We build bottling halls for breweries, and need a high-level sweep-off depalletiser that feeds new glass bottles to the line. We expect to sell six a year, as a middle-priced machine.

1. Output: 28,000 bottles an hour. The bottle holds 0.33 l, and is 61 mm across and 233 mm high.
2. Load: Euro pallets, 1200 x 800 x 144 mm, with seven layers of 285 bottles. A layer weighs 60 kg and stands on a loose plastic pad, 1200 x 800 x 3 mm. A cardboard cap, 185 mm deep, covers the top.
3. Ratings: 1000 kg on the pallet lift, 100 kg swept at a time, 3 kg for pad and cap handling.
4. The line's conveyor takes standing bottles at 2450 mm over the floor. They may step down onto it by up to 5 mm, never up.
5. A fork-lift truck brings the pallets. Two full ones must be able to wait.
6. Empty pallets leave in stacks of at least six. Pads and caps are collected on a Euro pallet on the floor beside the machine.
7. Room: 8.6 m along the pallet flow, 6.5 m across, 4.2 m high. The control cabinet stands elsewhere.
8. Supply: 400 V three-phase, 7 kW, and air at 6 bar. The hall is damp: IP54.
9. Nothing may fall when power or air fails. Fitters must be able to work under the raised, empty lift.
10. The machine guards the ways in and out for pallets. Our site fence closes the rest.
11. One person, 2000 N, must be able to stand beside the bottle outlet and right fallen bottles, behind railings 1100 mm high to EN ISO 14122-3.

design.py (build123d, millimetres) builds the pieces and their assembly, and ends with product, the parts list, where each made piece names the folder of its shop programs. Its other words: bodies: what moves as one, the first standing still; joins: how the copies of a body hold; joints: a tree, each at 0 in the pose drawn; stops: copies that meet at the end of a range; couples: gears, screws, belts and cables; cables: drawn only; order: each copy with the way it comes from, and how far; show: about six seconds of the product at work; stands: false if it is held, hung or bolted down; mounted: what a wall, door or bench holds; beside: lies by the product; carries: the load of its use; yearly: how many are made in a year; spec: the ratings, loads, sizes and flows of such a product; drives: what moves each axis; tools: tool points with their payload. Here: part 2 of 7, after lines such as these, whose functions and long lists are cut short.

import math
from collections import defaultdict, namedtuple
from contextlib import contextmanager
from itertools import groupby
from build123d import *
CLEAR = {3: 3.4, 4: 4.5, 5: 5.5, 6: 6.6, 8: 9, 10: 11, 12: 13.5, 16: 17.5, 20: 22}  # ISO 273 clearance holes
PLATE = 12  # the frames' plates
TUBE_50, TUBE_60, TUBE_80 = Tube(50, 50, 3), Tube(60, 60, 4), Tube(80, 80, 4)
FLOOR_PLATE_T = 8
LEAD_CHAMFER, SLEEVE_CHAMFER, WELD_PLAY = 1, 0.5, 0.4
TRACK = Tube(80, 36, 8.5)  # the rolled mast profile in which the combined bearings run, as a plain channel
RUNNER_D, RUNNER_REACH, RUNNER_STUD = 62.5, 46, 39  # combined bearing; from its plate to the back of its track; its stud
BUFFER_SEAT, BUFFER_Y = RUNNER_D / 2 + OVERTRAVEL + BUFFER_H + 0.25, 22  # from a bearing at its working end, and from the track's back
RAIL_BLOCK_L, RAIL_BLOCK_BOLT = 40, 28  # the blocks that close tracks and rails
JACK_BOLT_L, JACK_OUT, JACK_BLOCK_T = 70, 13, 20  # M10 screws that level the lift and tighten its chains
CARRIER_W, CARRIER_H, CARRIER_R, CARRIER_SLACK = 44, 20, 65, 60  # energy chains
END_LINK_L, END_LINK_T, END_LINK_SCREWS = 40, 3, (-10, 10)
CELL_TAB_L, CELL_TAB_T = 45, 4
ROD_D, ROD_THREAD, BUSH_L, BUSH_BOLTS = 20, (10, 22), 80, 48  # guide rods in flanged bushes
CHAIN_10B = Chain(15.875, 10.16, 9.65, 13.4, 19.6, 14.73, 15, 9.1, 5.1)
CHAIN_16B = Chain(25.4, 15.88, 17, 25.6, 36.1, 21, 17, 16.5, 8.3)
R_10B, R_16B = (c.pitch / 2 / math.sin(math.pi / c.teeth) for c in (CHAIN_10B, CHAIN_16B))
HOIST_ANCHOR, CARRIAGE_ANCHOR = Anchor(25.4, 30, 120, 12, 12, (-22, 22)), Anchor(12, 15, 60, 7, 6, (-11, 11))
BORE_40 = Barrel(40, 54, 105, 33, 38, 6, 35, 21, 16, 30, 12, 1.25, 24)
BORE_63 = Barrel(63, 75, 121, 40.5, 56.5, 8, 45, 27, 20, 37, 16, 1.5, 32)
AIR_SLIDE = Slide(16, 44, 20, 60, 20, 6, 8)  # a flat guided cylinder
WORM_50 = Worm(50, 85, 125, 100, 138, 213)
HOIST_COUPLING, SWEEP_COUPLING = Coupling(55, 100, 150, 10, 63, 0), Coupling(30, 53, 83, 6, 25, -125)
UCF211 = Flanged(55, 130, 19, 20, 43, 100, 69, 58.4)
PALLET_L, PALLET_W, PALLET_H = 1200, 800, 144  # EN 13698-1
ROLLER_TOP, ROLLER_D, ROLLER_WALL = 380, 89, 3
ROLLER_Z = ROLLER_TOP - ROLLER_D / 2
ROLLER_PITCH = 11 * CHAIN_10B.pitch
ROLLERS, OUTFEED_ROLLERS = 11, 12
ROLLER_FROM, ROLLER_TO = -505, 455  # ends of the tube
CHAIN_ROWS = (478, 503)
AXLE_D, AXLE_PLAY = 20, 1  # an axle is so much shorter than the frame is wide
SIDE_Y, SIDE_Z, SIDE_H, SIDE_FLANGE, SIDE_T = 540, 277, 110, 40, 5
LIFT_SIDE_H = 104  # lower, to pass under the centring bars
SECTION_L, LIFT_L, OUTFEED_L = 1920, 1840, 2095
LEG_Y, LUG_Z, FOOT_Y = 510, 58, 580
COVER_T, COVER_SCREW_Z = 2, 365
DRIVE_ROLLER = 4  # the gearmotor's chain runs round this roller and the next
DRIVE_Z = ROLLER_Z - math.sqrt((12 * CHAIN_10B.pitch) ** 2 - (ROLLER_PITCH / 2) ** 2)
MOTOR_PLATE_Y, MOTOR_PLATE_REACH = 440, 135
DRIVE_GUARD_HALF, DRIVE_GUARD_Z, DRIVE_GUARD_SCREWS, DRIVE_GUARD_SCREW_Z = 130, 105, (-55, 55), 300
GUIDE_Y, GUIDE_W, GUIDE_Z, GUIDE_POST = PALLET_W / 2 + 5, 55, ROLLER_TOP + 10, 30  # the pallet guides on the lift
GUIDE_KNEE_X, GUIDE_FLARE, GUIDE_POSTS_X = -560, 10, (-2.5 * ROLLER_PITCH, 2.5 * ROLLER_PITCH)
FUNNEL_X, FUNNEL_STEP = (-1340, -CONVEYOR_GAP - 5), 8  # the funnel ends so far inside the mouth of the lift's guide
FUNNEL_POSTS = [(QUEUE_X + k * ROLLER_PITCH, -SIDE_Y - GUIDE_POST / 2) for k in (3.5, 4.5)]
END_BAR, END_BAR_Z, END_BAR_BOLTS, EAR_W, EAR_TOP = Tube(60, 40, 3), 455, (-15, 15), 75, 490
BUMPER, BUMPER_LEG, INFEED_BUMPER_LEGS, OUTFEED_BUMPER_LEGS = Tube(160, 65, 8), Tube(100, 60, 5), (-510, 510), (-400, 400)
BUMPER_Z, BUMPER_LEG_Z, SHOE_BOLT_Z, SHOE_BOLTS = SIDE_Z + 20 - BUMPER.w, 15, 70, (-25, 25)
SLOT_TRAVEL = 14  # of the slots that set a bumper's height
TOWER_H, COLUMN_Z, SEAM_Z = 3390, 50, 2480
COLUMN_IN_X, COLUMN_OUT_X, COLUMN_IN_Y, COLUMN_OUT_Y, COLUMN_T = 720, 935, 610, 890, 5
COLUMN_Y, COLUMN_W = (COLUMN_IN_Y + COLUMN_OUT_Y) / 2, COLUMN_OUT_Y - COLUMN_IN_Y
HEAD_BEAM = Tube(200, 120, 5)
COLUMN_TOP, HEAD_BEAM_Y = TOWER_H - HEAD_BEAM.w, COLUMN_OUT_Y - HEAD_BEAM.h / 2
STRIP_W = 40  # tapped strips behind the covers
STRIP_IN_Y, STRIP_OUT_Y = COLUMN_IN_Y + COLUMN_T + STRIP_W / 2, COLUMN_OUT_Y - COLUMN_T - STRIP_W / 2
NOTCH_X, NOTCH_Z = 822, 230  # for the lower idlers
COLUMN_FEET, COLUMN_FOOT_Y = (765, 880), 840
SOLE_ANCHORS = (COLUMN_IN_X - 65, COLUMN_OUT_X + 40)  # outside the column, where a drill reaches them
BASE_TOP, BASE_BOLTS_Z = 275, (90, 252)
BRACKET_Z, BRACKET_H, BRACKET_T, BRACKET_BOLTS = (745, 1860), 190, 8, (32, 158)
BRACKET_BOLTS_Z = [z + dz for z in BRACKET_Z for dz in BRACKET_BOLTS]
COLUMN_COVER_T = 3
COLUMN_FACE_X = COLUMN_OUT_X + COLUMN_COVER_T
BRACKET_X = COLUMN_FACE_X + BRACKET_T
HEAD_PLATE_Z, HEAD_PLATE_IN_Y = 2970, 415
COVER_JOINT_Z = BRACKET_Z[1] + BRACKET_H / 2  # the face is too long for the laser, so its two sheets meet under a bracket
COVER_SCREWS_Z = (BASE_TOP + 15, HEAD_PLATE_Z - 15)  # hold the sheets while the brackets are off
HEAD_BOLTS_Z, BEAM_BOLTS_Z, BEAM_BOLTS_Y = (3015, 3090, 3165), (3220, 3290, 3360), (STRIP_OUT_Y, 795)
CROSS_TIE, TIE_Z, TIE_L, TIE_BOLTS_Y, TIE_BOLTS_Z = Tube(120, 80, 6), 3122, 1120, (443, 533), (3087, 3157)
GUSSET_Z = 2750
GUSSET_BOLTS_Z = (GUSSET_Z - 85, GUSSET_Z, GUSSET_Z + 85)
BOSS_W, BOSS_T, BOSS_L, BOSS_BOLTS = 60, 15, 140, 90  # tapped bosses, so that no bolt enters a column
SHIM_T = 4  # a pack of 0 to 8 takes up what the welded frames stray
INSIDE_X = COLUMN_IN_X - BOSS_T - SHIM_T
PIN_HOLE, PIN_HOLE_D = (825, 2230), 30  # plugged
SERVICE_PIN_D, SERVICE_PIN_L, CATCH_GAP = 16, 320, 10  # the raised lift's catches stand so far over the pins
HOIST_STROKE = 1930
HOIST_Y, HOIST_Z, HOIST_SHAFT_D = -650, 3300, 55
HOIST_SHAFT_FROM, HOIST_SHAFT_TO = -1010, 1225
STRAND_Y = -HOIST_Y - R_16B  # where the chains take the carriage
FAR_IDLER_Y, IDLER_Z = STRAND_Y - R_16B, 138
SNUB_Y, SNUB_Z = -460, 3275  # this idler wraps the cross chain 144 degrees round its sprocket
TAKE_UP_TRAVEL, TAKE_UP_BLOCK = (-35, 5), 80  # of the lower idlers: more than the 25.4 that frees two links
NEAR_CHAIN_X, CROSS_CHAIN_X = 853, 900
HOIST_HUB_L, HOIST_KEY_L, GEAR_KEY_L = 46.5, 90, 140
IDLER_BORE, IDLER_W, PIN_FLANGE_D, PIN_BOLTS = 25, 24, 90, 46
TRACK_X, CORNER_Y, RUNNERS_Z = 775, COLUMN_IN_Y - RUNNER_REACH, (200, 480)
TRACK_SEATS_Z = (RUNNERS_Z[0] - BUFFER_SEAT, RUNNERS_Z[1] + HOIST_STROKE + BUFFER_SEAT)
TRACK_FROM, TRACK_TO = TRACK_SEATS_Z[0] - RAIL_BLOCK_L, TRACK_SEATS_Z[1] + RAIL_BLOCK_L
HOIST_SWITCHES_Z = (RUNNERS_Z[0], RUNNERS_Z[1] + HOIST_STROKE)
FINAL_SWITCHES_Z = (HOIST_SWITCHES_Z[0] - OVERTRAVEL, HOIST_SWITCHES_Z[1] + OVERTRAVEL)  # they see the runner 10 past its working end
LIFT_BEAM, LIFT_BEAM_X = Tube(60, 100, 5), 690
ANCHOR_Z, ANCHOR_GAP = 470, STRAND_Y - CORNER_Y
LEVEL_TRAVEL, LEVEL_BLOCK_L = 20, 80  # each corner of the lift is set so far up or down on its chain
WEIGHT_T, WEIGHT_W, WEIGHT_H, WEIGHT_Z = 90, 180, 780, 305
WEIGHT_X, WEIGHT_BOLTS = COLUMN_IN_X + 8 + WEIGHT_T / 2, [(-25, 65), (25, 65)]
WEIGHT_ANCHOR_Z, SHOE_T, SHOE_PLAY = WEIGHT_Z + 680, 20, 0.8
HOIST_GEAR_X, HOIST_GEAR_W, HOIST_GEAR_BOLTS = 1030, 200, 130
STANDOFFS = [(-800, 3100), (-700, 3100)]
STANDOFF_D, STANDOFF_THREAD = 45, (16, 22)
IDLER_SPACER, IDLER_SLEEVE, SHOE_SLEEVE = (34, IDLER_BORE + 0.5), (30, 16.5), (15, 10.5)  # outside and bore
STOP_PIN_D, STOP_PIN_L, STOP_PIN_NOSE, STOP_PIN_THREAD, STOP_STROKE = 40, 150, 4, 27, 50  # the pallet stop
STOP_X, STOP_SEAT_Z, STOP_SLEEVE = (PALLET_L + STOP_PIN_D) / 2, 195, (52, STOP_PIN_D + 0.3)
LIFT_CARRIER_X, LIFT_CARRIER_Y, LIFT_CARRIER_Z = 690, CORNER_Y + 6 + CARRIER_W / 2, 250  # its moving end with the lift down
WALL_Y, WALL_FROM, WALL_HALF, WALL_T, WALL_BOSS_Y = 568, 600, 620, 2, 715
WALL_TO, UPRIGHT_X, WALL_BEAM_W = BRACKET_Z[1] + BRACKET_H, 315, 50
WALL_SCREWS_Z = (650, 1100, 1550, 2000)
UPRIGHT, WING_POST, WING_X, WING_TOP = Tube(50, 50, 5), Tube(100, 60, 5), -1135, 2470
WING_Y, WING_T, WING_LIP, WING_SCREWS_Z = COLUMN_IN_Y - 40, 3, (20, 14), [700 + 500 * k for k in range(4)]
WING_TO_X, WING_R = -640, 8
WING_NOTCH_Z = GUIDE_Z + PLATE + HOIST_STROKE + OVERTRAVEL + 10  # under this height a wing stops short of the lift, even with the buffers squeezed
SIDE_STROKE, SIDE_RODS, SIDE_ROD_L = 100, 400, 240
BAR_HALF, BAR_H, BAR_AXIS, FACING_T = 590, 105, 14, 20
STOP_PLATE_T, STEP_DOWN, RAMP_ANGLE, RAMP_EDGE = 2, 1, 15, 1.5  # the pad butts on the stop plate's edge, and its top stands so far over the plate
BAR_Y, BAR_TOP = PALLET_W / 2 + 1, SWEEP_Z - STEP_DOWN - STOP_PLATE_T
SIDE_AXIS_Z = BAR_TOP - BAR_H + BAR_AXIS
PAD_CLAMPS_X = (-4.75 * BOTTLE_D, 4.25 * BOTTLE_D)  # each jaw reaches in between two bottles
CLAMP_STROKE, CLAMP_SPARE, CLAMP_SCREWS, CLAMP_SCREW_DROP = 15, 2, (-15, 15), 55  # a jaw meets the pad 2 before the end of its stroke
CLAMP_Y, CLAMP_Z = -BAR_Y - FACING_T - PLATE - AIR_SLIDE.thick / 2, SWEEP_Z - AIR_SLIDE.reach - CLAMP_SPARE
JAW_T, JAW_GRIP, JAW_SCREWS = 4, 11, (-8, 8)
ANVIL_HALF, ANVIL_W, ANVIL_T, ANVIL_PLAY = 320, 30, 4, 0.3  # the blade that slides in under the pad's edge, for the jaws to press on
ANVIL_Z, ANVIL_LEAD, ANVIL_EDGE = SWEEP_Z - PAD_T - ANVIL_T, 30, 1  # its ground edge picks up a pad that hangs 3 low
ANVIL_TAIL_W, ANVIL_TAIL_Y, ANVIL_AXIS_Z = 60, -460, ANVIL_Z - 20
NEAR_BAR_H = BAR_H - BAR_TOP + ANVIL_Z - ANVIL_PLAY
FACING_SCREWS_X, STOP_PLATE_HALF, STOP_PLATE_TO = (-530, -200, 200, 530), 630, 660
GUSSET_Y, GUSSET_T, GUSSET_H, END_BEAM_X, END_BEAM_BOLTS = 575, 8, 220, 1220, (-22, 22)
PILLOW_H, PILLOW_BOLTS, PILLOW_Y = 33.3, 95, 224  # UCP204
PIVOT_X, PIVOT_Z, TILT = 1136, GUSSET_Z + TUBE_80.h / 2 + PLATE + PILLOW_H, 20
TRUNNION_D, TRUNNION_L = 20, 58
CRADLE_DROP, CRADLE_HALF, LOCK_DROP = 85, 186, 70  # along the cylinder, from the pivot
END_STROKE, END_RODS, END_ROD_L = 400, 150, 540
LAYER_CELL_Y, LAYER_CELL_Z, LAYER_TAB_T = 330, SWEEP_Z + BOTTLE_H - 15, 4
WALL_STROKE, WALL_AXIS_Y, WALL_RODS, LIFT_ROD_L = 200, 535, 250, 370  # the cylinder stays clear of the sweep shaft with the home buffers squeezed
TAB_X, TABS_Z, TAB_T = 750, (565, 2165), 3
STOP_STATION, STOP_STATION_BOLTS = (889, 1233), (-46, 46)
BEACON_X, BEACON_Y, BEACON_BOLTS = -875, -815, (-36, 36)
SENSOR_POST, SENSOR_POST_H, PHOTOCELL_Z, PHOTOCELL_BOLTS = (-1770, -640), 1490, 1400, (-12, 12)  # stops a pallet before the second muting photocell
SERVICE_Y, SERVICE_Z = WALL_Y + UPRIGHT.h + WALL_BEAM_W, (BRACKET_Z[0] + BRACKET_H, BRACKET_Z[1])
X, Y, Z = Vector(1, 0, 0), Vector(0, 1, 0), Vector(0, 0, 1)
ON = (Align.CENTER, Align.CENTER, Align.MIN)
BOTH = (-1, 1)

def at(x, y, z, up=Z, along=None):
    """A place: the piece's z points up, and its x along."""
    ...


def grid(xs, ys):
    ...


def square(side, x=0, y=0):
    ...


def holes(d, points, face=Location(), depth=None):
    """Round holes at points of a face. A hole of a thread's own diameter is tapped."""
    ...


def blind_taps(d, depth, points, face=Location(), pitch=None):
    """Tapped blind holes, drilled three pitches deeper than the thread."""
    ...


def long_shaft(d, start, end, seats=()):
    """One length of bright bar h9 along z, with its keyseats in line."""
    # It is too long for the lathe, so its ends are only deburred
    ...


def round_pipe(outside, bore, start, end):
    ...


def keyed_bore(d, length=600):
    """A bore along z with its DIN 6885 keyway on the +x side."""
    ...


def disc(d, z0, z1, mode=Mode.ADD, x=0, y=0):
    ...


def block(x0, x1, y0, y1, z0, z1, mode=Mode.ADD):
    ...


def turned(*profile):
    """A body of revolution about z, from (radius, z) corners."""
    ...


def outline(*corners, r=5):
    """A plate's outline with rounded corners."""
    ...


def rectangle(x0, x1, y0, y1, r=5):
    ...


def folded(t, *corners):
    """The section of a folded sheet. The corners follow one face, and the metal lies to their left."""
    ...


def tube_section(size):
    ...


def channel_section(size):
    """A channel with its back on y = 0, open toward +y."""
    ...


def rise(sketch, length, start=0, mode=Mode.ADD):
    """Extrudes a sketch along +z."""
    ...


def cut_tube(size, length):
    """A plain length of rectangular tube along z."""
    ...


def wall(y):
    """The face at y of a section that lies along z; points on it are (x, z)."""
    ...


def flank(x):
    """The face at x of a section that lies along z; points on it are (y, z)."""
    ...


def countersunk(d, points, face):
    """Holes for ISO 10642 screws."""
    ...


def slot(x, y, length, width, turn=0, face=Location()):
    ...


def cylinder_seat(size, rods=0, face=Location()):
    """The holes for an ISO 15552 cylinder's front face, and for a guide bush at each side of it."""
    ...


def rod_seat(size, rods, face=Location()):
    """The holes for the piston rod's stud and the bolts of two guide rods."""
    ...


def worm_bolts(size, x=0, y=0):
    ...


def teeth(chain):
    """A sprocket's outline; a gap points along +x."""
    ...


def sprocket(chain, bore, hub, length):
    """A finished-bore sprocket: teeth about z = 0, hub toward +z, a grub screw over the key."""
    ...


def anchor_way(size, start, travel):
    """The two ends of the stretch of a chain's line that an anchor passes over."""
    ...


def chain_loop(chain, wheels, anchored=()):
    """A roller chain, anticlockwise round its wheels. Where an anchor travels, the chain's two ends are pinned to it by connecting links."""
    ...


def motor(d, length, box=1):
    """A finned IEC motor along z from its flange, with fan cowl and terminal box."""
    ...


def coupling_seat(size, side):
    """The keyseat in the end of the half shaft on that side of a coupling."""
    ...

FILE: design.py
def make_cell_tab():
    with BuildPart() as tab:
        rise(rectangle(-CELL_TAB_L, 14, -20, 20, r=0), CELL_TAB_T)
        holes(3, grid([0], PHOTOCELL_BOLTS))
    return tab.part


def make_end_link():
    """The end link of an energy chain, which leaves it along +x."""
    with BuildPart() as link:
        block(-END_LINK_L / 2, END_LINK_L / 2, -CARRIER_W / 2, CARRIER_W / 2, 0, CARRIER_H)
        block(-END_LINK_L, END_LINK_L, END_LINK_T - CARRIER_W / 2, CARRIER_W / 2 - END_LINK_T, END_LINK_T, CARRIER_H, Mode.SUBTRACT)
        holes(CLEAR[5], grid([0], END_LINK_SCREWS))
    return link.part


def make_hole_plug():
    """Its head lies on z = 0; its stem ends inside the column's wall."""
    r = PIN_HOLE_D / 2
    return turned((0, 0.5 - COLUMN_T), (r, 0.5 - COLUMN_T), (r, 0), (r + 2, 0), (r + 1, 2), (0, 2))


def make_service_pin():
    """A ball-lock pin; its collar fills the hole in the column, and its shank points to -z."""
    r, collar = SERVICE_PIN_D / 2, PIN_HOLE_D / 2 - 0.5
    return turned((0, COLUMN_T - SERVICE_PIN_L), (r - 2, COLUMN_T - SERVICE_PIN_L), (r, COLUMN_T + 4 - SERVICE_PIN_L), (r, 0), (collar, 0), (collar, COLUMN_T),
                  (20, COLUMN_T), (20, 10), (11, 16), (11, 34), (20, 40), (20, 46), (0, 46))


# ======================================== Roller conveyors ========================================


def roller_xs(count):
    return [(k - (count - 1) / 2) * ROLLER_PITCH for k in range(count)]


def cover_screw_xs(count):
    return [side * (roller_xs(count)[k] + ROLLER_PITCH / 2) for side in BOTH for k in (1, 4)]


def drive_x(count):
    return roller_xs(count)[DRIVE_ROLLER] + ROLLER_PITCH / 2


def side_frame(count, length, height=SIDE_H, guarded=True):
    """A folded angle along z, with its web on x = 0 and its foot on y = 0."""
    with BuildPart() as side:
        rise(folded(SIDE_T, (0, height), (0, 0), (SIDE_FLANGE, 0)), length, -length / 2)
        holes(CLEAR[12], grid([ROLLER_Z - SIDE_Z], roller_xs(count)), flank(0), SIDE_T)
        holes(5, grid([COVER_SCREW_Z - SIDE_Z], cover_screw_xs(count)), flank(0), SIDE_T)
        if guarded:
            holes(5, grid([DRIVE_GUARD_SCREW_Z - SIDE_Z], [-drive_x(count) - dx for dx in DRIVE_GUARD_SCREWS]), flank(0), SIDE_T)
    return side.part


def make_infeed_side():
    return side_frame(ROLLERS, SECTION_L)


def make_lift_side():
    return side_frame(ROLLERS, LIFT_L, LIFT_SIDE_H, guarded=False)


def make_outfeed_side():
    return side_frame(OUTFEED_ROLLERS, OUTFEED_L)


def chain_cover(count, length, height=SIDE_H, notch=EAR_W):
    """Runs past the last sprockets; its ends are notched round the stop bar's ear."""
    top, half = height + 3 + COVER_T, length / 2 - 5
    with BuildPart() as cover:
        rise(folded(COVER_T, (SIDE_Y - ROLLER_TO - 8, top), (-COVER_T, top), (-COVER_T, COVER_SCREW_Z - SIDE_Z - 12)), 2 * half, -half)
        for s in BOTH if notch else ():
            block(-COVER_T, SIDE_T + 2, 0, top, s * (half - notch), s * half, Mode.SUBTRACT)
        holes(CLEAR[5], grid([COVER_SCREW_Z - SIDE_Z], cover_screw_xs(count)), flank(0), COVER_T)
    return cover.part


def make_chain_cover():
    return chain_cover(ROLLERS, SECTION_L)


def make_lift_chain_cover():
    return chain_cover(ROLLERS, LIFT_L, LIFT_SIDE_H, 0)


def make_outfeed_chain_cover():
    return chain_cover(OUTFEED_ROLLERS, OUTFEED_L)


def make_drive_guard():
    # Goes round the gear motor's sprocket, from the side frame to the motor's cross beam
    half, depth = DRIVE_GUARD_HALF, SIDE_Y - MOTOR_PLATE_Y - PLATE - 2
    with BuildPart() as guard:
        rise(folded(COVER_T, (-half, SIDE_Z - 2), (-half, DRIVE_GUARD_Z), (half, DRIVE_GUARD_Z), (half, SIDE_Z - TUBE_50.h - 2)), depth)
    return guard.part


def make_drive_guard_face():
    half = DRIVE_GUARD_HALF + 4
    with BuildPart() as face:
        rise(rectangle(-half, half, DRIVE_GUARD_Z - 4, DRIVE_GUARD_SCREW_Z + 12), COVER_T)
        holes(CLEAR[5], grid(DRIVE_GUARD_SCREWS, [DRIVE_GUARD_SCREW_Z]))
    return face.part


def guide_y(x):
    """From the tower's middle to the face of a pallet guide."""
    return GUIDE_Y + max(GUIDE_KNEE_X - x, 0) * math.tan(math.radians(GUIDE_FLARE))


def make_pallet_guide():
    # Its edge leads the pallet's runner to the lift's middle, and holds it there within 5
    xs = (5 - LIFT_L / 2, GUIDE_KNEE_X, LIFT_L / 2 - 20)
    with BuildPart() as guide:
        rise(outline(*[(x, guide_y(x)) for x in xs], *[(x, guide_y(x) + GUIDE_W) for x in xs[::-1]], r=8), PLATE)
        holes(CLEAR[10], grid(GUIDE_POSTS_X, [GUIDE_Y + GUIDE_W / 2]))
    return guide.part


def make_funnel():
    """Leads a pallet from the near side frame into the lift's guides."""
    back = -SIDE_Y - GUIDE_POST - 5
    with BuildPart() as funnel:
        rise(outline(*[(x, FUNNEL_STEP - guide_y(x)) for x in FUNNEL_X], *[(x, back) for x in FUNNEL_X[::-1]], r=8), PLATE)
        holes(CLEAR[10], FUNNEL_POSTS)
    return funnel.part


def make_guide_post():
    with BuildPart() as post:
        block(-GUIDE_POST / 2, GUIDE_POST / 2, -GUIDE_POST / 2, GUIDE_POST / 2, SIDE_Z - GUIDE_Z, 0)
        blind_taps(10, 22, [(0, 0)])
    return post.part


def make_roller_tube():
    return round_pipe(ROLLER_D, ROLLER_D - 2 * ROLLER_WALL, ROLLER_FROM, ROLLER_TO)


def make_roller_axle():
    end = SIDE_Y - SIDE_T
    with BuildPart() as axle:
        disc(AXLE_D, AXLE_PLAY - end, end)
        blind_taps(12, 22, [(0, 0)], at(0, 0, end))
        blind_taps(12, 22, [(0, 0)], at(0, 0, AXLE_PLAY - end, up=-Z))
    return axle.part


def roller_head(reach):
    """A bearing head with the outer ring of a 6204; its rim meets the tube at z = 0."""
    plug = ROLLER_D / 2 - ROLLER_WALL
    return turned((14.05, -22), (plug, -22), (plug, 0), (ROLLER_D / 2, 0), (ROLLER_D / 2, 3), (26, 3), (26, reach), (14.05, reach),
                  (14.05, -5), (19, -5), (19, -15), (14.05, -15))


def head_ring(length):
    """The inner ring of a head's bearing, with the sleeve that reaches the side frame."""
    bore = AXLE_D / 2 + 0.05  # a slip fit on bright bar
    return turned((bore, -22), (14, -22), (14, -14.95), (18.95, -14.95), (18.95, -5.05), (14, -5.05), (14, length), (bore, length))


def make_bearing_head():
    return roller_head(5)


def make_bearing_head_ring():
    return head_ring(SIDE_Y - SIDE_T - AXLE_PLAY + ROLLER_FROM)


def make_sprocket_head():
    with BuildPart() as head:
        for row in CHAIN_ROWS:
            rise(teeth(CHAIN_10B), CHAIN_10B.tooth_w, row - ROLLER_TO - CHAIN_10B.tooth_w / 2)
        Hole(20)
        add(roller_head(CHAIN_ROWS[1] - ROLLER_TO + 8))
    return head.part


def make_sprocket_head_ring():
    return head_ring(SIDE_Y - SIDE_T - ROLLER_TO)


def make_roller_chain():
    return chain_loop(CHAIN_10B, [(0, 0), (ROLLER_PITCH, 0)])


def make_drive_chain():
    return chain_loop(CHAIN_10B, [(0, 0), (ROLLER_PITCH / 2, DRIVE_Z - ROLLER_Z), (ROLLER_PITCH, 0)])


def make_stand_beam():
    return cut_tube(TUBE_50, 2 * (SIDE_Y - SIDE_T))


def make_stand_leg():
    return cut_tube(TUBE_50, SIDE_Z - TUBE_50.h - LUG_Z - PLATE)


def make_foot_lug():
    with BuildPart() as lug:
        rise(rectangle(-32, 32, LEG_Y - FOOT_Y - 32, 28), PLATE)
        holes(CLEAR[16], [(0, 0)])
    return lug.part


def make_foot_plate():
    with BuildPart() as plate:
        rise(rectangle(-50, 50, -50, 50), PLATE)
        holes(16, [(0, 0)])
        holes(CLEAR[10], [(33, 33), (-33, -33)])  # for the floor anchors
    return plate.part


def make_motor_plate():
    # Hangs from a cross beam; the origin is on the gearmotor's axis
    top, edge = SIDE_Z - TUBE_50.h - DRIVE_Z, MOTOR_PLATE_REACH - TUBE_50.w / 2
    with BuildPart() as plate:
        rise(outline((-66, -66), (30, -66), (edge + TUBE_50.w, 20), (edge + TUBE_50.w, top), (edge, top), (edge, top + 44), (-66, top + 44), r=0), PLATE)
        holes(32, [(0, 0)])
        holes(CLEAR[8], worm_bolts(WORM_50))
    return plate.part


def make_end_ear():
    with BuildPart() as ear:
        rise(rectangle(0, EAR_W, 0, EAR_TOP - SIDE_Z - SIDE_H, r=0), SIDE_T)
        holes(CLEAR[10], [(EAR_W / 2, END_BAR_Z - SIDE_Z - SIDE_H + dz) for dz in END_BAR_BOLTS])
    return ear.part


def make_end_bar():
    return cut_tube(END_BAR, 2 * (SIDE_Y - SIDE_T - PLATE))


def make_end_bar_cap():
    with BuildPart() as cap:
        rise(rectangle(-END_BAR.w / 2, END_BAR.w / 2, -END_BAR.h / 2, END_BAR.h / 2), PLATE)
        holes(10, grid(END_BAR_BOLTS, [0]))
    return cap.part


def make_splice_plate():
    with BuildPart() as plate:
        rise(rectangle(-ROLLER_PITCH / 2 - 40, ROLLER_PITCH / 2 + 40, -20, 20), SIDE_T)
        holes(CLEAR[12], [(-ROLLER_PITCH / 2, 0), (ROLLER_PITCH / 2, 0)])
    return plate.part


def make_bumper():
    """Keeps the fork-lift truck off the conveyor."""
    with BuildPart() as beam:
        rise(channel_section(BUMPER), SECTION_L, -SECTION_L / 2)
    return beam.part


def make_bumper_leg():
    with BuildPart() as leg:
        rise(tube_section(BUMPER_LEG), BUMPER_Z - BUMPER_LEG_Z, BUMPER_LEG_Z)
        holes(CLEAR[10], grid(SHOE_BOLTS, [SHOE_BOLT_Z]), wall(-BUMPER_LEG.h / 2), BUMPER_LEG.wall)
    return leg.part


def make_leg_nut_plate():
    # Welded into the foot of a bumper's leg
    with BuildPart() as plate:
        rise(rectangle(-42, 42, BUMPER_LEG_Z, SHOE_BOLT_Z + 20, r=3), PLATE)
        holes(10, grid(SHOE_BOLTS, [SHOE_BOLT_Z]))
    return plate.part


def make_bumper_shoe():
    """A folded angle that sets the leg's height and is anchored to the floor behind it."""
    with BuildPart() as shoe:
        rise(folded(SIDE_T, (0, BUMPER_Z - 10), (0, 0), (170, 0)), BUMPER_LEG.w, -BUMPER_LEG.w / 2)
        for z in SHOE_BOLTS:
            slot(SHOE_BOLT_Z, z, CLEAR[10] + SLOT_TRAVEL, CLEAR[10], face=flank(0))
        holes(CLEAR[12], [(135, 0)], wall(0), SIDE_T)
    return shoe.part


# ======================================== Tower and hoist ========================================
# Plates on the tower's ends are drawn in the machine's y and z.


def column_section():
    depth = COLUMN_OUT_X - COLUMN_IN_X
    return folded(COLUMN_T, (depth, COLUMN_W / 2), (0, COLUMN_W / 2), (0, -COLUMN_W / 2), (depth, -COLUMN_W / 2))


def column(hand):
    """A folded channel, open toward the tower's end; the flange on its hand's side looks into the tower."""
    front = wall(-hand * COLUMN_W / 2) * Pos(-COLUMN_IN_X, -COLUMN_Z)
    with BuildPart() as channel:
        rise(column_section(), SEAM_Z - COLUMN_Z)
        block(NOTCH_X - COLUMN_IN_X, 300, 0, hand * COLUMN_W, 0, NOTCH_Z - COLUMN_Z, Mode.SUBTRACT)
        holes(PIN_HOLE_D, [PIN_HOLE], front, COLUMN_T)
        holes(SERVICE_PIN_D + 1, [PIN_HOLE], front * Pos(0, 0, -hand * COLUMN_W), COLUMN_T)
        holes(5, grid([TAB_X], TABS_Z), front, COLUMN_T)
        if hand > 0:
            holes(4, [(STOP_STATION[0], STOP_STATION[1] + dz) for dz in STOP_STATION_BOLTS], front, COLUMN_T)
    return channel.part


def make_right_column():
    return column(1)


def make_left_column():
    return column(-1)


def make_boss():
    with BuildPart() as boss:
        block(-BOSS_L / 2, BOSS_L / 2, -BOSS_W / 2, BOSS_W / 2, 0, BOSS_T)
        holes(12, boss_bolts())
    return boss.part


def boss_bolts(x=0, y=0):
    return [(x - BOSS_BOLTS / 2, y), (x + BOSS_BOLTS / 2, y)]


def make_shim():
    with BuildPart() as shim:
        rise(rectangle(-BOSS_L / 2, BOSS_L / 2, -BOSS_W / 2, BOSS_W / 2), SHIM_T)
        holes(CLEAR[12], boss_bolts())
    return shim.part


def make_column_top():
    with BuildPart() as channel:
        rise(column_section(), COLUMN_TOP - SEAM_Z)
    return channel.part


def strip(start, taps):
    """Welded into the column's mouth; the seam is dressed flush under the covers."""
    with BuildPart() as bar:
        block(-STRIP_W / 2, STRIP_W / 2, -PLATE / 2, PLATE / 2, start, COLUMN_TOP)
        holes(12, grid([0], [*taps, *HEAD_BOLTS_Z, *BRACKET_BOLTS_Z]), wall(0))
        holes(5, grid([0], COVER_SCREWS_Z), wall(0))
    return bar.part


def make_outer_strip():
    return strip(COLUMN_Z + PLATE, BASE_BOLTS_Z)


def make_inner_strip():
    return strip(NOTCH_Z, (BASE_BOLTS_Z[1], *GUSSET_BOLTS_Z))


def make_column_foot():
    """Lies in the foot of the column, and takes two levelling screws."""
    with BuildPart() as foot:
        rise(outline((COLUMN_IN_X + COLUMN_T, -45), (COLUMN_OUT_X, -45), (COLUMN_OUT_X, 45), (COLUMN_IN_X + COLUMN_T, 45), r=10), PLATE)
        holes(CLEAR[16], grid(COLUMN_FEET, [0]))
    return foot.part


def make_sole_plate():
    """Takes a column's two levelling screws, and an M12 floor anchor on each side of the column."""
    with BuildPart() as plate:
        rise(rectangle(SOLE_ANCHORS[0] - 25, SOLE_ANCHORS[1] + 25, -50, 50), PLATE)
        holes(16, grid(COLUMN_FEET, [0]))
        holes(CLEAR[12], grid(SOLE_ANCHORS, [0]))
    return plate.part


def column_cover(low, high):
    """A smooth sheet over the column's mouth; the bolts of the brackets and the gusset clamp it."""
    strips = (STRIP_IN_Y, STRIP_OUT_Y)
    with BuildPart() as cover:
        rise(rectangle(COLUMN_IN_Y, COLUMN_OUT_Y, low + 1, high - 1, r=2), COLUMN_COVER_T)
        for d, points in ((5, grid(strips, COVER_SCREWS_Z)), (12, grid(strips, BRACKET_BOLTS_Z) + grid([STRIP_IN_Y], GUSSET_BOLTS_Z))):
            holes(CLEAR[d], [(y, z) for y, z in points if low < z < high])
    return cover.part


def make_lower_cover():
    return column_cover(BASE_TOP, COVER_JOINT_Z)


def make_upper_cover():
    return column_cover(COVER_JOINT_Z, HEAD_PLATE_Z)


def make_head_beam():
    half = COLUMN_OUT_X - PLATE
    with BuildPart() as beam:
        rise(tube_section(HEAD_BEAM), 2 * half, -half)
        holes(5, [(-BEACON_Y - HEAD_BEAM_Y, BEACON_X + dx) for dx in BEACON_BOLTS], flank(HEAD_BEAM.w / 2), HEAD_BEAM.wall)
    return beam.part


def make_head_beam_cap():
    with BuildPart() as cap:
        rise(rectangle(HEAD_BEAM_Y - HEAD_BEAM.h / 2, COLUMN_OUT_Y, COLUMN_TOP, TOWER_H), PLATE)
        holes(12, grid(BEAM_BOLTS_Y, BEAM_BOLTS_Z))
    return cap.part


def head_plate_bolts():
    return grid((STRIP_IN_Y, STRIP_OUT_Y), HEAD_BOLTS_Z) + grid(BEAM_BOLTS_Y, BEAM_BOLTS_Z)


def head_plate():
    with BuildPart() as plate:
        rise(outline((COLUMN_OUT_Y, HEAD_PLATE_Z), (COLUMN_OUT_Y, TOWER_H), (HEAD_PLATE_IN_Y + 55, TOWER_H), (HEAD_PLATE_IN_Y, TOWER_H - 55),
                     (HEAD_PLATE_IN_Y, TIE_Z - CROSS_TIE.w / 2), (COLUMN_IN_Y, HEAD_PLATE_Z)), PLATE)
        holes(CLEAR[12], head_plate_bolts() + grid(TIE_BOLTS_Y, TIE_BOLTS_Z))
    return plate.part


def make_bearing_head_plate():
    """The shaft's opening runs out at the top, so that the shaft lifts out once its bearings are off."""
    opening, height = HOIST_SHAFT_D + 15, TOWER_H - HOIST_Z
    with BuildPart() as plate:
        add(head_plate())
        slot(-HOIST_Y, HOIST_Z + height / 2, height + opening, opening, 90)
        holes(CLEAR[16], square(UCF211.bolts, -HOIST_Y, HOIST_Z))
        holes(CLEAR[10], square(PIN_BOLTS, -SNUB_Y, SNUB_Z))
    return plate.part


def make_drive_head_plate():
    with BuildPart() as plate:
        add(make_bearing_head_plate())
        holes(CLEAR[16], [(-y, z) for y, z in STANDOFFS])
    return plate.part


def make_idler_head_plate():
    with BuildPart() as plate:
        add(head_plate())
        holes(CLEAR[10], square(PIN_BOLTS, FAR_IDLER_Y, HOIST_Z))
    return plate.part


def make_cross_tie():
    with BuildPart() as tie:
        rise(tube_section(CROSS_TIE), TIE_L, -TIE_L / 2)
        holes(CLEAR[12], grid([z - TIE_Z for z in TIE_BOLTS_Z], [s * y for s in BOTH for y in TIE_BOLTS_Y]), wall(CROSS_TIE.h / 2), CROSS_TIE.wall)
    return tie.part


def make_tie_nut_plate():
    # Welded into each end of a cross tie
    with BuildPart() as plate:
        rise(rectangle(TIE_BOLTS_Y[0] - 22, TIE_L / 2, TIE_BOLTS_Z[0] - 15, TIE_BOLTS_Z[1] + 15, r=3), PLATE)
        holes(12, grid(TIE_BOLTS_Y, TIE_BOLTS_Z))
    return plate.part


def base_plate_bolts():
    return [(s * y, z) for s in BOTH for y, z in ((STRIP_OUT_Y, BASE_BOLTS_Z[0]), (STRIP_OUT_Y, BASE_BOLTS_Z[1]), (STRIP_IN_Y, BASE_BOLTS_Z[1]))]


def make_base_plate():
    """Jack screws push the idlers' pins down in their slots to take the slack out of the chains."""
    down, up = TAKE_UP_TRAVEL
    with BuildPart() as plate:
        rise(rectangle(-COLUMN_OUT_Y, COLUMN_OUT_Y, COLUMN_Z, BASE_TOP), PLATE)
        holes(CLEAR[12], base_plate_bolts())
        for y in (HOIST_Y, FAR_IDLER_Y):
            for s in BOTH:
                slot(y + s * PIN_BOLTS / 2, IDLER_Z + (down + up) / 2, CLEAR[10] + PIN_BOLTS + up - down, CLEAR[10], 90)
    return plate.part


def make_take_up_block():
    # Lies under the bolts of a lower idler's pin
    half = TAKE_UP_BLOCK / 2
    with BuildPart() as slider:
        block(-half, half, -half, half, 0, JACK_BLOCK_T)
        holes(CLEAR[10], square(PIN_BOLTS))
    return slider.part


def make_take_up_lug():
    with BuildPart() as lug:
        rise(rectangle(-JACK_OUT, 16, -20, 20, r=0), PLATE)
        holes(10, [(0, 0)])
    return lug.part


def make_column_bracket():
    with BuildPart() as plate:
        rise(rectangle(WING_Y, COLUMN_OUT_Y, 0, BRACKET_H), BRACKET_T)
        holes(CLEAR[12], grid((STRIP_IN_Y, STRIP_OUT_Y), BRACKET_BOLTS))
    return plate.part


def make_hoist_track():
    with BuildPart() as track:
        rise(channel_section(TRACK), TRACK_TO - TRACK_FROM, TRACK_FROM)
        holes(12, grid([BUFFER_Y], HOIST_SWITCHES_Z + FINAL_SWITCHES_Z), flank(TRACK.w / 2), TRACK.wall)
        holes(CLEAR[10], grid([BUFFER_Y], block_bolts(TRACK_SEATS_Z)), flank(0))
    return track.part


def make_track_stop():
    # Is bolted between the flanges at a track's end, and carries a buffer on z = 0; with it out, a runner slides out of the track
    half = TRACK.w / 2 - TRACK.wall - WELD_PLAY / 2
    with BuildPart() as stop:
        block(-half, half, TRACK.wall, TRACK.wall + 25, -RAIL_BLOCK_L, 0)
        for s in BOTH:
            blind_taps(10, 20, [(s * BUFFER_Y, -RAIL_BLOCK_BOLT)], at(s * half, 0, 0, up=X * s))
        blind_taps(6, 12, [(0, BUFFER_Y)])
    return stop.part


HOIST_KEY_X = (NEAR_CHAIN_X + CROSS_CHAIN_X - HOIST_HUB_L + CHAIN_16B.tooth_w) / 2
HOIST_SHAFT_SEATS = [(-HOIST_KEY_X, HOIST_KEY_L), coupling_seat(HOIST_COUPLING, -1)]
HOIST_DRIVE_SEATS = [coupling_seat(HOIST_COUPLING, 1), (HOIST_KEY_X, HOIST_KEY_L), (HOIST_GEAR_X + HOIST_GEAR_W / 2, GEAR_KEY_L)]


def make_hoist_shaft():
    return long_shaft(HOIST_SHAFT_D, HOIST_SHAFT_FROM, HOIST_COUPLING.x, HOIST_SHAFT_SEATS)


def make_hoist_drive_shaft():
    return long_shaft(HOIST_SHAFT_D, HOIST_COUPLING.x, HOIST_SHAFT_TO, HOIST_DRIVE_SEATS)


def make_hoist_sprocket():
    return sprocket(CHAIN_16B, HOIST_SHAFT_D, 95, HOIST_HUB_L - 10)


def idler_pin_profile(last_x):
    """(radius, z) of a flanged pin whose last idler stands at last_x; z = 0 is the plate."""
    shoulder, end = COLUMN_OUT_X - CROSS_CHAIN_X - IDLER_W / 2, COLUMN_OUT_X - last_x + IDLER_W / 2 - 1
    return [(0, 0), (PIN_FLANGE_D / 2, 0), (PIN_FLANGE_D / 2, PLATE), (17, PLATE), (17, shoulder), (IDLER_BORE / 2, shoulder), (IDLER_BORE / 2, end),
            (8, end), (8, end + 4), (10, end + 4), (10, end + 27), (8.5, end + 28.5), (0, end + 28.5)]


def idler_pin(last_x):
    with BuildPart() as pin:
        add(turned(*idler_pin_profile(last_x)))
        holes(10, square(PIN_BOLTS), depth=PLATE)
    return pin.part


def make_idler_pin():
    return idler_pin(CROSS_CHAIN_X)


def make_double_idler_pin():
    return idler_pin(NEAR_CHAIN_X)

def sleeve(outside, bore, length):
    with BuildPart() as spacer:
        disc(outside, 0, length)
        Hole(bore / 2)
        chamfer(spacer.edges().filter_by(GeomType.CIRCLE).filter_by(lambda e: e.radius > bore / 2 + 1), SLEEVE_CHAMFER)
    return spacer.part


def make_idler_spacer():
    return sleeve(*IDLER_SPACER, CROSS_CHAIN_X - NEAR_CHAIN_X - IDLER_W)


def make_standoff():
    length = HOIST_GEAR_X - COLUMN_OUT_X - 2 * PLATE
    with BuildPart() as standoff:
        disc(STANDOFF_D, 0, length)
        chamfer(standoff.edges().filter_by(GeomType.CIRCLE), SLEEVE_CHAMFER)
        for face in (at(0, 0, length), at(0, 0, 0, up=-Z)):
            blind_taps(*STANDOFF_THREAD, [(0, 0)], face)
    return standoff.part


def make_torque_plate():
    # Holds the hoist gearmotor against its own torque
    (y0, z0), (y1, _) = STANDOFFS
    with BuildPart() as plate:
        rise(outline((y0 - 32, z0 - 32), (y1 + 32, z0 - 32), (HOIST_Y + 90, HOIST_Z - 90), (HOIST_Y + 90, HOIST_Z + 88), (HOIST_Y - 90, HOIST_Z + 88),
                     (y0 - 32, z0 + 32), r=15), PLATE)
        holes(HOIST_SHAFT_D + 15, [(HOIST_Y, HOIST_Z)])
        holes(CLEAR[12], square(HOIST_GEAR_BOLTS, HOIST_Y, HOIST_Z))
        holes(CLEAR[16], STANDOFFS)
    return plate.part


def make_hoist_gear_case():
    """Bevel-helical gear unit; its face lies on z = 0, the motor goes on toward +x."""
    with BuildPart() as case:
        rise(outline((-108, -125), (170, -125), (170, 85), (60, 105), (-108, 105), r=30), HOIST_GEAR_W)
        with Locations(at(170, -20, HOIST_GEAR_W / 2, up=X)):
            Cylinder(95, 25, align=ON)
        holes(80.2, [(0, 0)])
        disc(170, 75, 125, Mode.SUBTRACT)  # the output wheel's room
        holes(12, square(HOIST_GEAR_BOLTS), depth=24)
    return case.part


def make_hoist_gear_output():
    with BuildPart() as output:
        disc(80, 1, HOIST_GEAR_W)
        disc(169.6, 75.1, 124.9)
        keyed_bore(HOIST_SHAFT_D)
    return output.part


def make_hoist_motor():
    with BuildPart() as unit:
        with Locations(at(195, -20, HOIST_GEAR_W / 2 + 15, up=X, along=Y)):
            add(motor(220, 332))
    return unit.part


def make_hoist_brake():
    with BuildPart() as brake:
        with Locations(at(527, -20, HOIST_GEAR_W / 2 + 15, up=X)):
            Cylinder(85, 70, align=ON)
        block(552, 564, -190, -100, HOIST_GEAR_W / 2 + 9, HOIST_GEAR_W / 2 + 21)  # hand release
    return brake.part


def make_hoist_encoder():
    with BuildPart() as encoder:
        with Locations(at(597, -20, HOIST_GEAR_W / 2 + 15, up=X)):
            Cylinder(29, 55, align=ON)
    return encoder.part


NEAR_WHEELS = [(HOIST_Y, IDLER_Z), (HOIST_Y, HOIST_Z)]
CROSS_WHEELS = [(HOIST_Y, IDLER_Z), (FAR_IDLER_Y, IDLER_Z), (FAR_IDLER_Y, HOIST_Z), (SNUB_Y, SNUB_Z, -1), (HOIST_Y, HOIST_Z)]


def hoist_chain(wheels, side):
    ways = [anchor_way(HOIST_ANCHOR, start, Y * HOIST_STROKE) for start in ((side * STRAND_Y, ANCHOR_Z), (HOIST_Y - R_16B, WEIGHT_ANCHOR_Z))]
    return chain_loop(CHAIN_16B, wheels, ways)


def make_near_chain():
    return hoist_chain(NEAR_WHEELS, -1)


def make_cross_chain():
    return hoist_chain(CROSS_WHEELS, 1)


def make_lift_beam():
    return cut_tube(LIFT_BEAM, 2 * (CORNER_Y - PLATE))


def corner_plate(chain_x):
    # A corner of the lift carriage, drawn in x and z with the lift down; each runner sits in an open slot, to be changed in place
    x0, x1, x2 = LIFT_BEAM_X - 42, TRACK_X + 42, CROSS_CHAIN_X + 22
    z0, z1, z2 = RUNNERS_Z[0] - 40, RUNNERS_Z[1] + 40, ANCHOR_Z + 90
    with BuildPart() as plate:
        rise(outline((x0, z0), (x1, z0), (x2, SIDE_Z + 10), (x2, z2), (x1, z2), (x1, z1), (x0 + 60, z1), (x0, SIDE_Z + SIDE_H), r=12), PLATE)
        for z, way in zip(RUNNERS_Z, BOTH):
            slot(TRACK_X, z + way * 30, 60 + 20.5, 20.5, 90)
        holes(34, grid(roller_xs(ROLLERS)[-2:], [ROLLER_Z]))  # a socket reaches the axle bolts
        slot(chain_x, ANCHOR_Z, CLEAR[12] + 2 * (HOIST_ANCHOR.screws[1] + LEVEL_TRAVEL), CLEAR[12], 90)
    return plate.part


def make_near_corner_plate():
    return corner_plate(NEAR_CHAIN_X)


def make_far_corner_plate():
    return corner_plate(CROSS_CHAIN_X)


def anchor_screws(size, x=0, y=0):
    return [(x, y + dy) for dy in size.screws]


def chain_anchor(size, chain, line):
    # A bar along y that lies on z = 0. At each end the pin of a connecting link goes through it in double shear, at the height of the chain's line
    with BuildPart() as anchor:
        block(-size.w / 2, size.w / 2, -size.length / 2, size.length / 2, 0, size.h)
        holes(chain.pin, [(s * (size.length / 2 - size.end), line) for s in BOTH], flank(0))
        holes(size.screw, anchor_screws(size))
    return anchor.part


def make_hoist_anchor():
    return chain_anchor(HOIST_ANCHOR, CHAIN_16B, round(ANCHOR_GAP, 1))


def make_level_block():
    # Lies under the bolts of a lift's anchor, and bears on the jack screw that levels that corner
    with BuildPart() as slider:
        block(-15, 15, -LEVEL_BLOCK_L / 2, LEVEL_BLOCK_L / 2, 0, JACK_BLOCK_T)
        holes(CLEAR[12], anchor_screws(HOIST_ANCHOR))
    return slider.part


def make_lift_catch():
    # Sits down on a service pin, close to the column's wall
    reach = RUNNER_REACH - 5
    with BuildPart() as catch:
        rise(outline((0, 0), (reach, 0), (reach, 30), (0, 80), r=0), PLATE)
    return catch.part


def carrier_bracket(root):
    # Takes the end link of the lift's energy chain, which hangs along x; root is where it is welded
    with BuildPart() as bracket:
        rise(rectangle(-30, 30, -CARRIER_W / 2, root, r=0), FLOOR_PLATE_T)
        holes(5, grid([0], END_LINK_SCREWS))
    return bracket.part


def make_lift_carrier_bracket():
    return carrier_bracket(LIFT_CARRIER_Y - CORNER_Y)


def make_wall_carrier_bracket():
    return carrier_bracket(SERVICE_Y - LIFT_CARRIER_Y)


def make_counterweight():
    with BuildPart() as weight:
        block(-WEIGHT_T / 2, WEIGHT_T / 2, -WEIGHT_W / 2, WEIGHT_W / 2, 0, WEIGHT_H)
        for face in (at(0, 0, WEIGHT_H), at(0, 0, 0, up=-Z)):
            blind_taps(10, 24, [(x, s * y) for x, y in WEIGHT_BOLTS for s in BOTH], face)
    return weight.part


def make_weight_lug():
    with BuildPart() as lug:
        rise(rectangle(WEIGHT_X + WEIGHT_T / 2, CROSS_CHAIN_X + 22, WEIGHT_ANCHOR_Z - 70, WEIGHT_ANCHOR_Z + 70, r=3), PLATE)
        for x in (NEAR_CHAIN_X, CROSS_CHAIN_X):
            holes(CLEAR[12], anchor_screws(HOIST_ANCHOR, x, WEIGHT_ANCHOR_Z))
    return lug.part


def make_weight_shoe():
    # Slides on the column's web and flange, and its horn behind the tapped strip
    web, horn, flange = COLUMN_IN_X + COLUMN_T + SHOE_PLAY - WEIGHT_X, COLUMN_OUT_X - PLATE - SHOE_PLAY - WEIGHT_X, COLUMN_W / 2 - COLUMN_T - SHOE_PLAY
    with BuildPart() as shoe:
        rise(outline((web, 45), (WEIGHT_T / 2, 45), (horn - 20, flange - 30), (horn, flange - 11), (horn, flange), (web + 9, flange), (web, flange - 9), r=2), SHOE_T)
        holes(SHOE_SLEEVE[0] + 0.25, WEIGHT_BOLTS)
    return shoe.part


def make_shoe_sleeve():
    # Takes the bolt's force, which the plastic would creep under
    return sleeve(*SHOE_SLEEVE, SHOE_T)


def pallet_stop_plate(half):
    with BuildPart() as plate:
        rise(rectangle(-36, LIFT_BEAM_X - LIFT_BEAM.w / 2 - STOP_X, -half, half), PLATE)
    return plate.part


def make_pallet_stop_seat():
    with BuildPart() as plate:
        add(pallet_stop_plate(60))
        cylinder_seat(BORE_40)
    return plate.part


def make_pallet_stop_guide():
    with BuildPart() as plate:
        add(pallet_stop_plate(90))
        holes(STOP_PIN_D + 2, [(0, 0)])
    return plate.part


def make_pallet_stop_sleeve():
    # Takes the pallet's blow, so that the piston rod doesn't
    return sleeve(*STOP_SLEEVE, ROLLER_TOP - 10 - SIDE_Z)


def make_pallet_stop_pin():
    r = STOP_PIN_D / 2
    with BuildPart() as pin:
        add(turned((0, 0), (r - LEAD_CHAMFER, 0), (r, LEAD_CHAMFER), (r, STOP_PIN_L - STOP_PIN_NOSE), (r - STOP_PIN_NOSE, STOP_PIN_L), (0, STOP_PIN_L)))
        blind_taps(BORE_40.stud, STOP_PIN_THREAD, [(0, 0)], at(0, 0, 0, up=-Z), BORE_40.stud_pitch)
    return pin.part


# ======================================== Guide walls and centring ========================================


def make_upright():
    with BuildPart() as tube:
        rise(tube_section(UPRIGHT), SIDE_AXIS_Z - TRACK.w / 2 - WALL_FROM)
        holes(5, grid([0], [z - WALL_FROM for z in WALL_SCREWS_Z]), wall(-UPRIGHT.h / 2), UPRIGHT.wall)
    return tube.part


def make_wall_beam():
    half, edge = INSIDE_X - PLATE, BRACKET_H / 2
    with BuildPart() as beam:
        rise(folded(4, (-edge, WALL_BEAM_W), (-edge, 0), (edge, 0), (edge, WALL_BEAM_W)), 2 * half, -half)
    return beam.part


def make_wall_beam_end():
    with BuildPart() as plate:
        rise(rectangle(-BRACKET_H / 2, BRACKET_H / 2, -BOSS_W / 2 - 5, WALL_BOSS_Y - WALL_Y - UPRIGHT.h), PLATE)
        holes(CLEAR[12], boss_bolts())
    return plate.part


def make_guide_wall():
    with BuildPart() as sheet:
        rise(rectangle(-WALL_HALF, WALL_HALF, WALL_FROM, WALL_TO, r=10), WALL_T)
        holes(CLEAR[5], grid((-UPRIGHT_X, UPRIGHT_X), WALL_SCREWS_Z))
    return sheet.part


def make_wing_arm():
    with BuildPart() as arm:
        rise(rectangle(WING_X, -BRACKET_X, 0, BRACKET_H), PLATE)
    return arm.part


def make_wing_post():
    with BuildPart() as post:
        rise(tube_section(WING_POST), WING_TOP - WALL_FROM)
        holes(5, grid([0], [z - WALL_FROM for z in WING_SCREWS_Z]), wall(-WING_POST.h / 2), WING_POST.wall)
    return post.part


def make_entry_wing():
    """Keeps a leaning load off the column; its head reaches on over the lift's end, beside the top layer. Its screw holes lie on x = 0."""
    knee, (lip_x, lip_y) = -WING_POST.w / 2 - 5, WING_LIP
    with BuildPart() as wing:
        rise(folded(WING_T, (knee - lip_x, -lip_y), (knee, 0), (WING_TO_X - WING_X, 0)), WING_TOP - WALL_FROM, WALL_FROM)
        extrude(wall(0) * rectangle(-BRACKET_X - WING_X, -WING_X, 0, WING_NOTCH_Z, r=WING_R), amount=WING_T, both=True, mode=Mode.SUBTRACT)
        fillet(wing.edges().filter_by(Axis.Y).group_by(Axis.X)[-1], WING_R)
        holes(CLEAR[5], grid([0], WING_SCREWS_Z), wall(0))
    return wing.part


def make_far_entry_wing():
    with BuildPart() as wing:
        add(make_entry_wing())
        mirror(about=Plane.XZ, mode=Mode.REPLACE)
    return wing.part


SIDE_BEAM_FACE = at(0, TRACK.wall, 0, up=-Y, along=Z)


def make_side_beam():
    with BuildPart() as beam:
        rise(channel_section(TRACK), 2 * WALL_HALF, -WALL_HALF)
        cylinder_seat(BORE_40, SIDE_RODS, SIDE_BEAM_FACE)
    return beam.part


def bar_outline(height):
    return rectangle(-BAR_HALF, BAR_HALF, -BAR_AXIS, height - BAR_AXIS, r=3)


def facing_screws():
    return grid(FACING_SCREWS_X, [BAR_H / 2 - BAR_AXIS])


def make_centring_bar(height=BAR_H):
    with BuildPart() as bar:
        rise(bar_outline(height), PLATE)
        rod_seat(BORE_40, SIDE_RODS)
        holes(6, facing_screws())
    return bar.part


def make_near_centring_bar():
    # Carries the pad clamps; it is lower than the far bar, since the anvil slides over it
    with BuildPart() as bar:
        add(make_centring_bar(NEAR_BAR_H))
        holes(5, [(-x - dx, CLAMP_Z - CLAMP_SCREW_DROP - SIDE_AXIS_Z) for x in PAD_CLAMPS_X for dx in CLAMP_SCREWS])
    return bar.part


def make_centring_facing(height=BAR_H):
    with BuildPart() as facing:
        rise(bar_outline(height), FACING_T)
        holes(23, grid((-SIDE_RODS, 0, SIDE_RODS), [0]))
        countersunk(6, facing_screws(), Pos(0, 0, FACING_T))
    return facing.part


def make_near_centring_facing():
    return make_centring_facing(NEAR_BAR_H)


def make_stop_plate():
    # Its edge stops the pad. The bottles step down onto it, or ride up its ground ramp if the pad lies low, and slide over it onto the table
    ramp = (STOP_PLATE_T - RAMP_EDGE) / math.tan(math.radians(RAMP_ANGLE))
    with BuildPart() as plate:
        add(stop_plate_blank())
        extrude(flank(0) * outline((BAR_Y, RAMP_EDGE), (BAR_Y + ramp, STOP_PLATE_T), (BAR_Y, STOP_PLATE_T), r=0), amount=STOP_PLATE_HALF, both=True, mode=Mode.SUBTRACT)
    return plate.part


def stop_plate_blank():
    with BuildPart() as blank:
        rise(rectangle(-STOP_PLATE_HALF, STOP_PLATE_HALF, BAR_Y, STOP_PLATE_TO), STOP_PLATE_T)
    return blank.part


def make_plate_rest():
    # Stands on the far side beam, 0.3 under the stop plate, and bears it while bottles cross
    with BuildPart() as rest:
        rise(rectangle(-BAR_HALF, BAR_HALF, SIDE_AXIS_Z + TRACK.w / 2, BAR_TOP - 0.3, r=0), FLOOR_PLATE_T)
    return rest.part


def make_pad_clamp():
    """A flat air slide; its face lies on z = 0, its ports face +x, and it is screwed on toward +y."""
    size, length = AIR_SLIDE, AIR_SLIDE.length + CLAMP_STROKE
    screws = grid(CLAMP_SCREWS, [-CLAMP_SCREW_DROP])
    with BuildPart() as body:
        rise(rectangle(-size.side / 2, size.side / 2, -size.thick / 2, size.thick / 2, r=2), length, -length)
        disc(size.bore, -size.cap, -size.cap - CLAMP_STROKE - 10.2, Mode.SUBTRACT)
        holes(size.rod + 0.1, [(-14, 0), (0, 0), (14, 0)], depth=2 * size.cap)
        holes(CLEAR[5], screws, wall(0))
        holes(9.5, screws, wall(-size.thick / 2), 6)
        for z in (-size.cap / 2, size.cap / 2 - length):
            with Locations(at(size.side / 2, 0, z, up=X)):
                Cylinder(6, 18, align=ON)  # flow control with push-in fitting
    return body.part


def make_pad_clamp_rod():
    """Piston, two guide pins and the head, drawn fully in."""
    size, piston = AIR_SLIDE, -AIR_SLIDE.cap - CLAMP_STROKE - 0.1
    with BuildPart() as rod:
        block(-18, 18, -9, 9, 0, size.reach)
        for x in (-14, 0, 14):
            disc(size.rod, 0, piston, x=x)
        disc(size.bore - 0.2, piston, piston - 10)
        holes(4, grid(JAW_SCREWS, [0]), Pos(0, 0, size.reach), size.reach)
    return rod.part


def pad_clamp_jaw_blank():
    tip = JAW_GRIP - PALLET_W / 2 - CLAMP_Y
    with BuildPart() as blank:
        rise(outline((-18, -10), (18, -10), (18, tip - 24), (4, tip), (-4, tip), (-18, tip - 24), r=2), JAW_T)
    return blank.part


def make_pad_clamp_jaw():
    # Pinches the pad's edge on the anvil, or the last pad on the pallet's deck, while the pusher passes over it
    with BuildPart() as jaw:
        add(pad_clamp_jaw_blank())
        countersunk(4, grid(JAW_SCREWS, [0]), Pos(0, 0, JAW_T))
    return jaw.part


def pad_anvil_blank():
    """Drawn back, with its underside on z = 0; the tail is folded down onto the head of its air slide."""
    axis = ANVIL_AXIS_Z - ANVIL_Z
    tail = folded(ANVIL_T, (-BAR_Y, ANVIL_T), (ANVIL_TAIL_Y, ANVIL_T), (ANVIL_TAIL_Y, axis + 1 - AIR_SLIDE.thick / 2))
    with BuildPart() as blank:
        rise(rectangle(-ANVIL_HALF, ANVIL_HALF, -BAR_Y - ANVIL_W, -BAR_Y, r=3), ANVIL_T)
        extrude(flank(0) * tail, amount=ANVIL_TAIL_W / 2, both=True)
        holes(CLEAR[4], grid(JAW_SCREWS, [axis]), wall(ANVIL_TAIL_Y), ANVIL_T)
    return blank.part


def make_pad_anvil():
    # Goes 14 in under a pad that lies on bottles, short of their mouths, and bears on the near bar under the jaws' force
    lead = (ANVIL_T - ANVIL_EDGE) / math.tan(math.radians(ANVIL_LEAD))
    with BuildPart() as anvil:
        add(pad_anvil_blank())
        extrude(flank(0) * outline((-BAR_Y, ANVIL_EDGE), (-BAR_Y, ANVIL_T), (-BAR_Y - lead, ANVIL_T), r=0), amount=ANVIL_HALF, both=True, mode=Mode.SUBTRACT)
    return anvil.part


def make_anvil_shelf():
    # Stands out behind the near bar, and carries the anvil's air slide
    face = ANVIL_TAIL_Y - AIR_SLIDE.reach
    with BuildPart() as shelf:
        rise(rectangle(-ANVIL_TAIL_W / 2, ANVIL_TAIL_W / 2, face - AIR_SLIDE.length - CLAMP_STROKE, -BAR_Y - FACING_T - PLATE, r=0), PLATE)
        holes(5, grid(CLAMP_SCREWS, [face - CLAMP_SCREW_DROP]))
    return shelf.part


def guide_rod(length, lead_in=LEAD_CHAMFER):
    with BuildPart() as rod:
        disc(ROD_D, -length, 0)
        if lead_in:
            chamfer(rod.edges().sort_by(Axis.Z)[0], lead_in)
        blind_taps(*ROD_THREAD, [(0, 0)])
    return rod.part


def make_side_rod():
    return guide_rod(SIDE_ROD_L)


def make_lift_rod():
    return guide_rod(LIFT_ROD_L)


def make_end_rod():
    return guide_rod(END_ROD_L, 0)  # too long for the lathe, so its end is only deburred


def make_gusset():
    """A folded angle: one leg lies on the column's cover, and the other carries the end beam."""
    beam_x, half = END_BEAM_X - COLUMN_FACE_X, GUSSET_H / 2
    tip = beam_x + 50
    with BuildPart() as gusset:
        rise(folded(GUSSET_T, (0, STRIP_IN_Y - GUSSET_Y + 25), (0, 0), (tip, 0)), GUSSET_H, -half)
        with BuildSketch(Plane.XZ):
            for s in BOTH:
                Polygon((150, s * half), (tip, s * 50), (tip, s * half), align=None)
        extrude(amount=GUSSET_T, both=True, mode=Mode.SUBTRACT)
        holes(CLEAR[12], grid([STRIP_IN_Y - GUSSET_Y], [z - GUSSET_Z for z in GUSSET_BOLTS_Z]), flank(0), GUSSET_T)
        holes(CLEAR[12], grid([beam_x], END_BEAM_BOLTS), wall(0), GUSSET_T)
    return gusset.part


def make_end_beam():
    return cut_tube(TUBE_80, 2 * (GUSSET_Y - PLATE))


def make_end_beam_cap():
    with BuildPart() as cap:
        rise(rectangle(-TUBE_80.w / 2, TUBE_80.w / 2, -TUBE_80.h / 2, TUBE_80.h / 2), PLATE)
        holes(12, grid([0], END_BEAM_BOLTS))
    return cap.part


def make_photocell_tab():
    # Hangs under the exit's end beam
    with BuildPart() as tab:
        rise(rectangle(-20, 20, -30, GUSSET_Z - TUBE_80.h / 2 - LAYER_CELL_Z, r=3), LAYER_TAB_T)
        holes(3, grid([0], PHOTOCELL_BOLTS))
    return tab.part


def make_pillow_seat():
    with BuildPart() as seat:
        rise(rectangle(PIVOT_X - END_BEAM_X - TUBE_80.w / 2 + 10, 68, -22, 22), PLATE)
        holes(10, [(s * PILLOW_BOLTS / 2, 0) for s in BOTH])
    return seat.part


def tilted(drop, across=0):
    """(x, z) at the entry of a point that lies so far down the cylinder's axis from the pivot, and so far inward of it."""
    s, c = math.sin(math.radians(TILT)), math.cos(math.radians(TILT))
    return -PIVOT_X + drop * s + across * c, PIVOT_Z - drop * c + across * s


def make_tilt_lock():
    # Props the pillow block's seat; a bolt in its slot clamps the cradle at its angle
    x, top = TUBE_80.w / 2 - END_BEAM_X, GUSSET_Z + TUBE_80.h / 2
    with BuildPart() as plate:
        rise(outline((x, top - 72), (x + 105, top - 40), (x + 105, top), (x, top), r=3), PLATE)
        slot(*tilted(LOCK_DROP), 19, CLEAR[10], TILT)
    return plate.part


def make_cradle_plate():
    with BuildPart() as plate:
        rise(rectangle(-CRADLE_HALF, CRADLE_HALF, -48, 48, r=0), PLATE)
        cylinder_seat(BORE_63, END_RODS)
    return plate.part


def make_cradle_ear():
    with BuildPart() as ear:
        rise(outline((-24, -24), (24, -24), (48, CRADLE_DROP - 10), (48, CRADLE_DROP + PLATE), (-48, CRADLE_DROP + PLATE), (-48, CRADLE_DROP - 10), r=6), PLATE)
        holes(TRUNNION_D + WELD_PLAY, [(0, 0)])
        holes(10, [(0, LOCK_DROP)])
    return ear.part
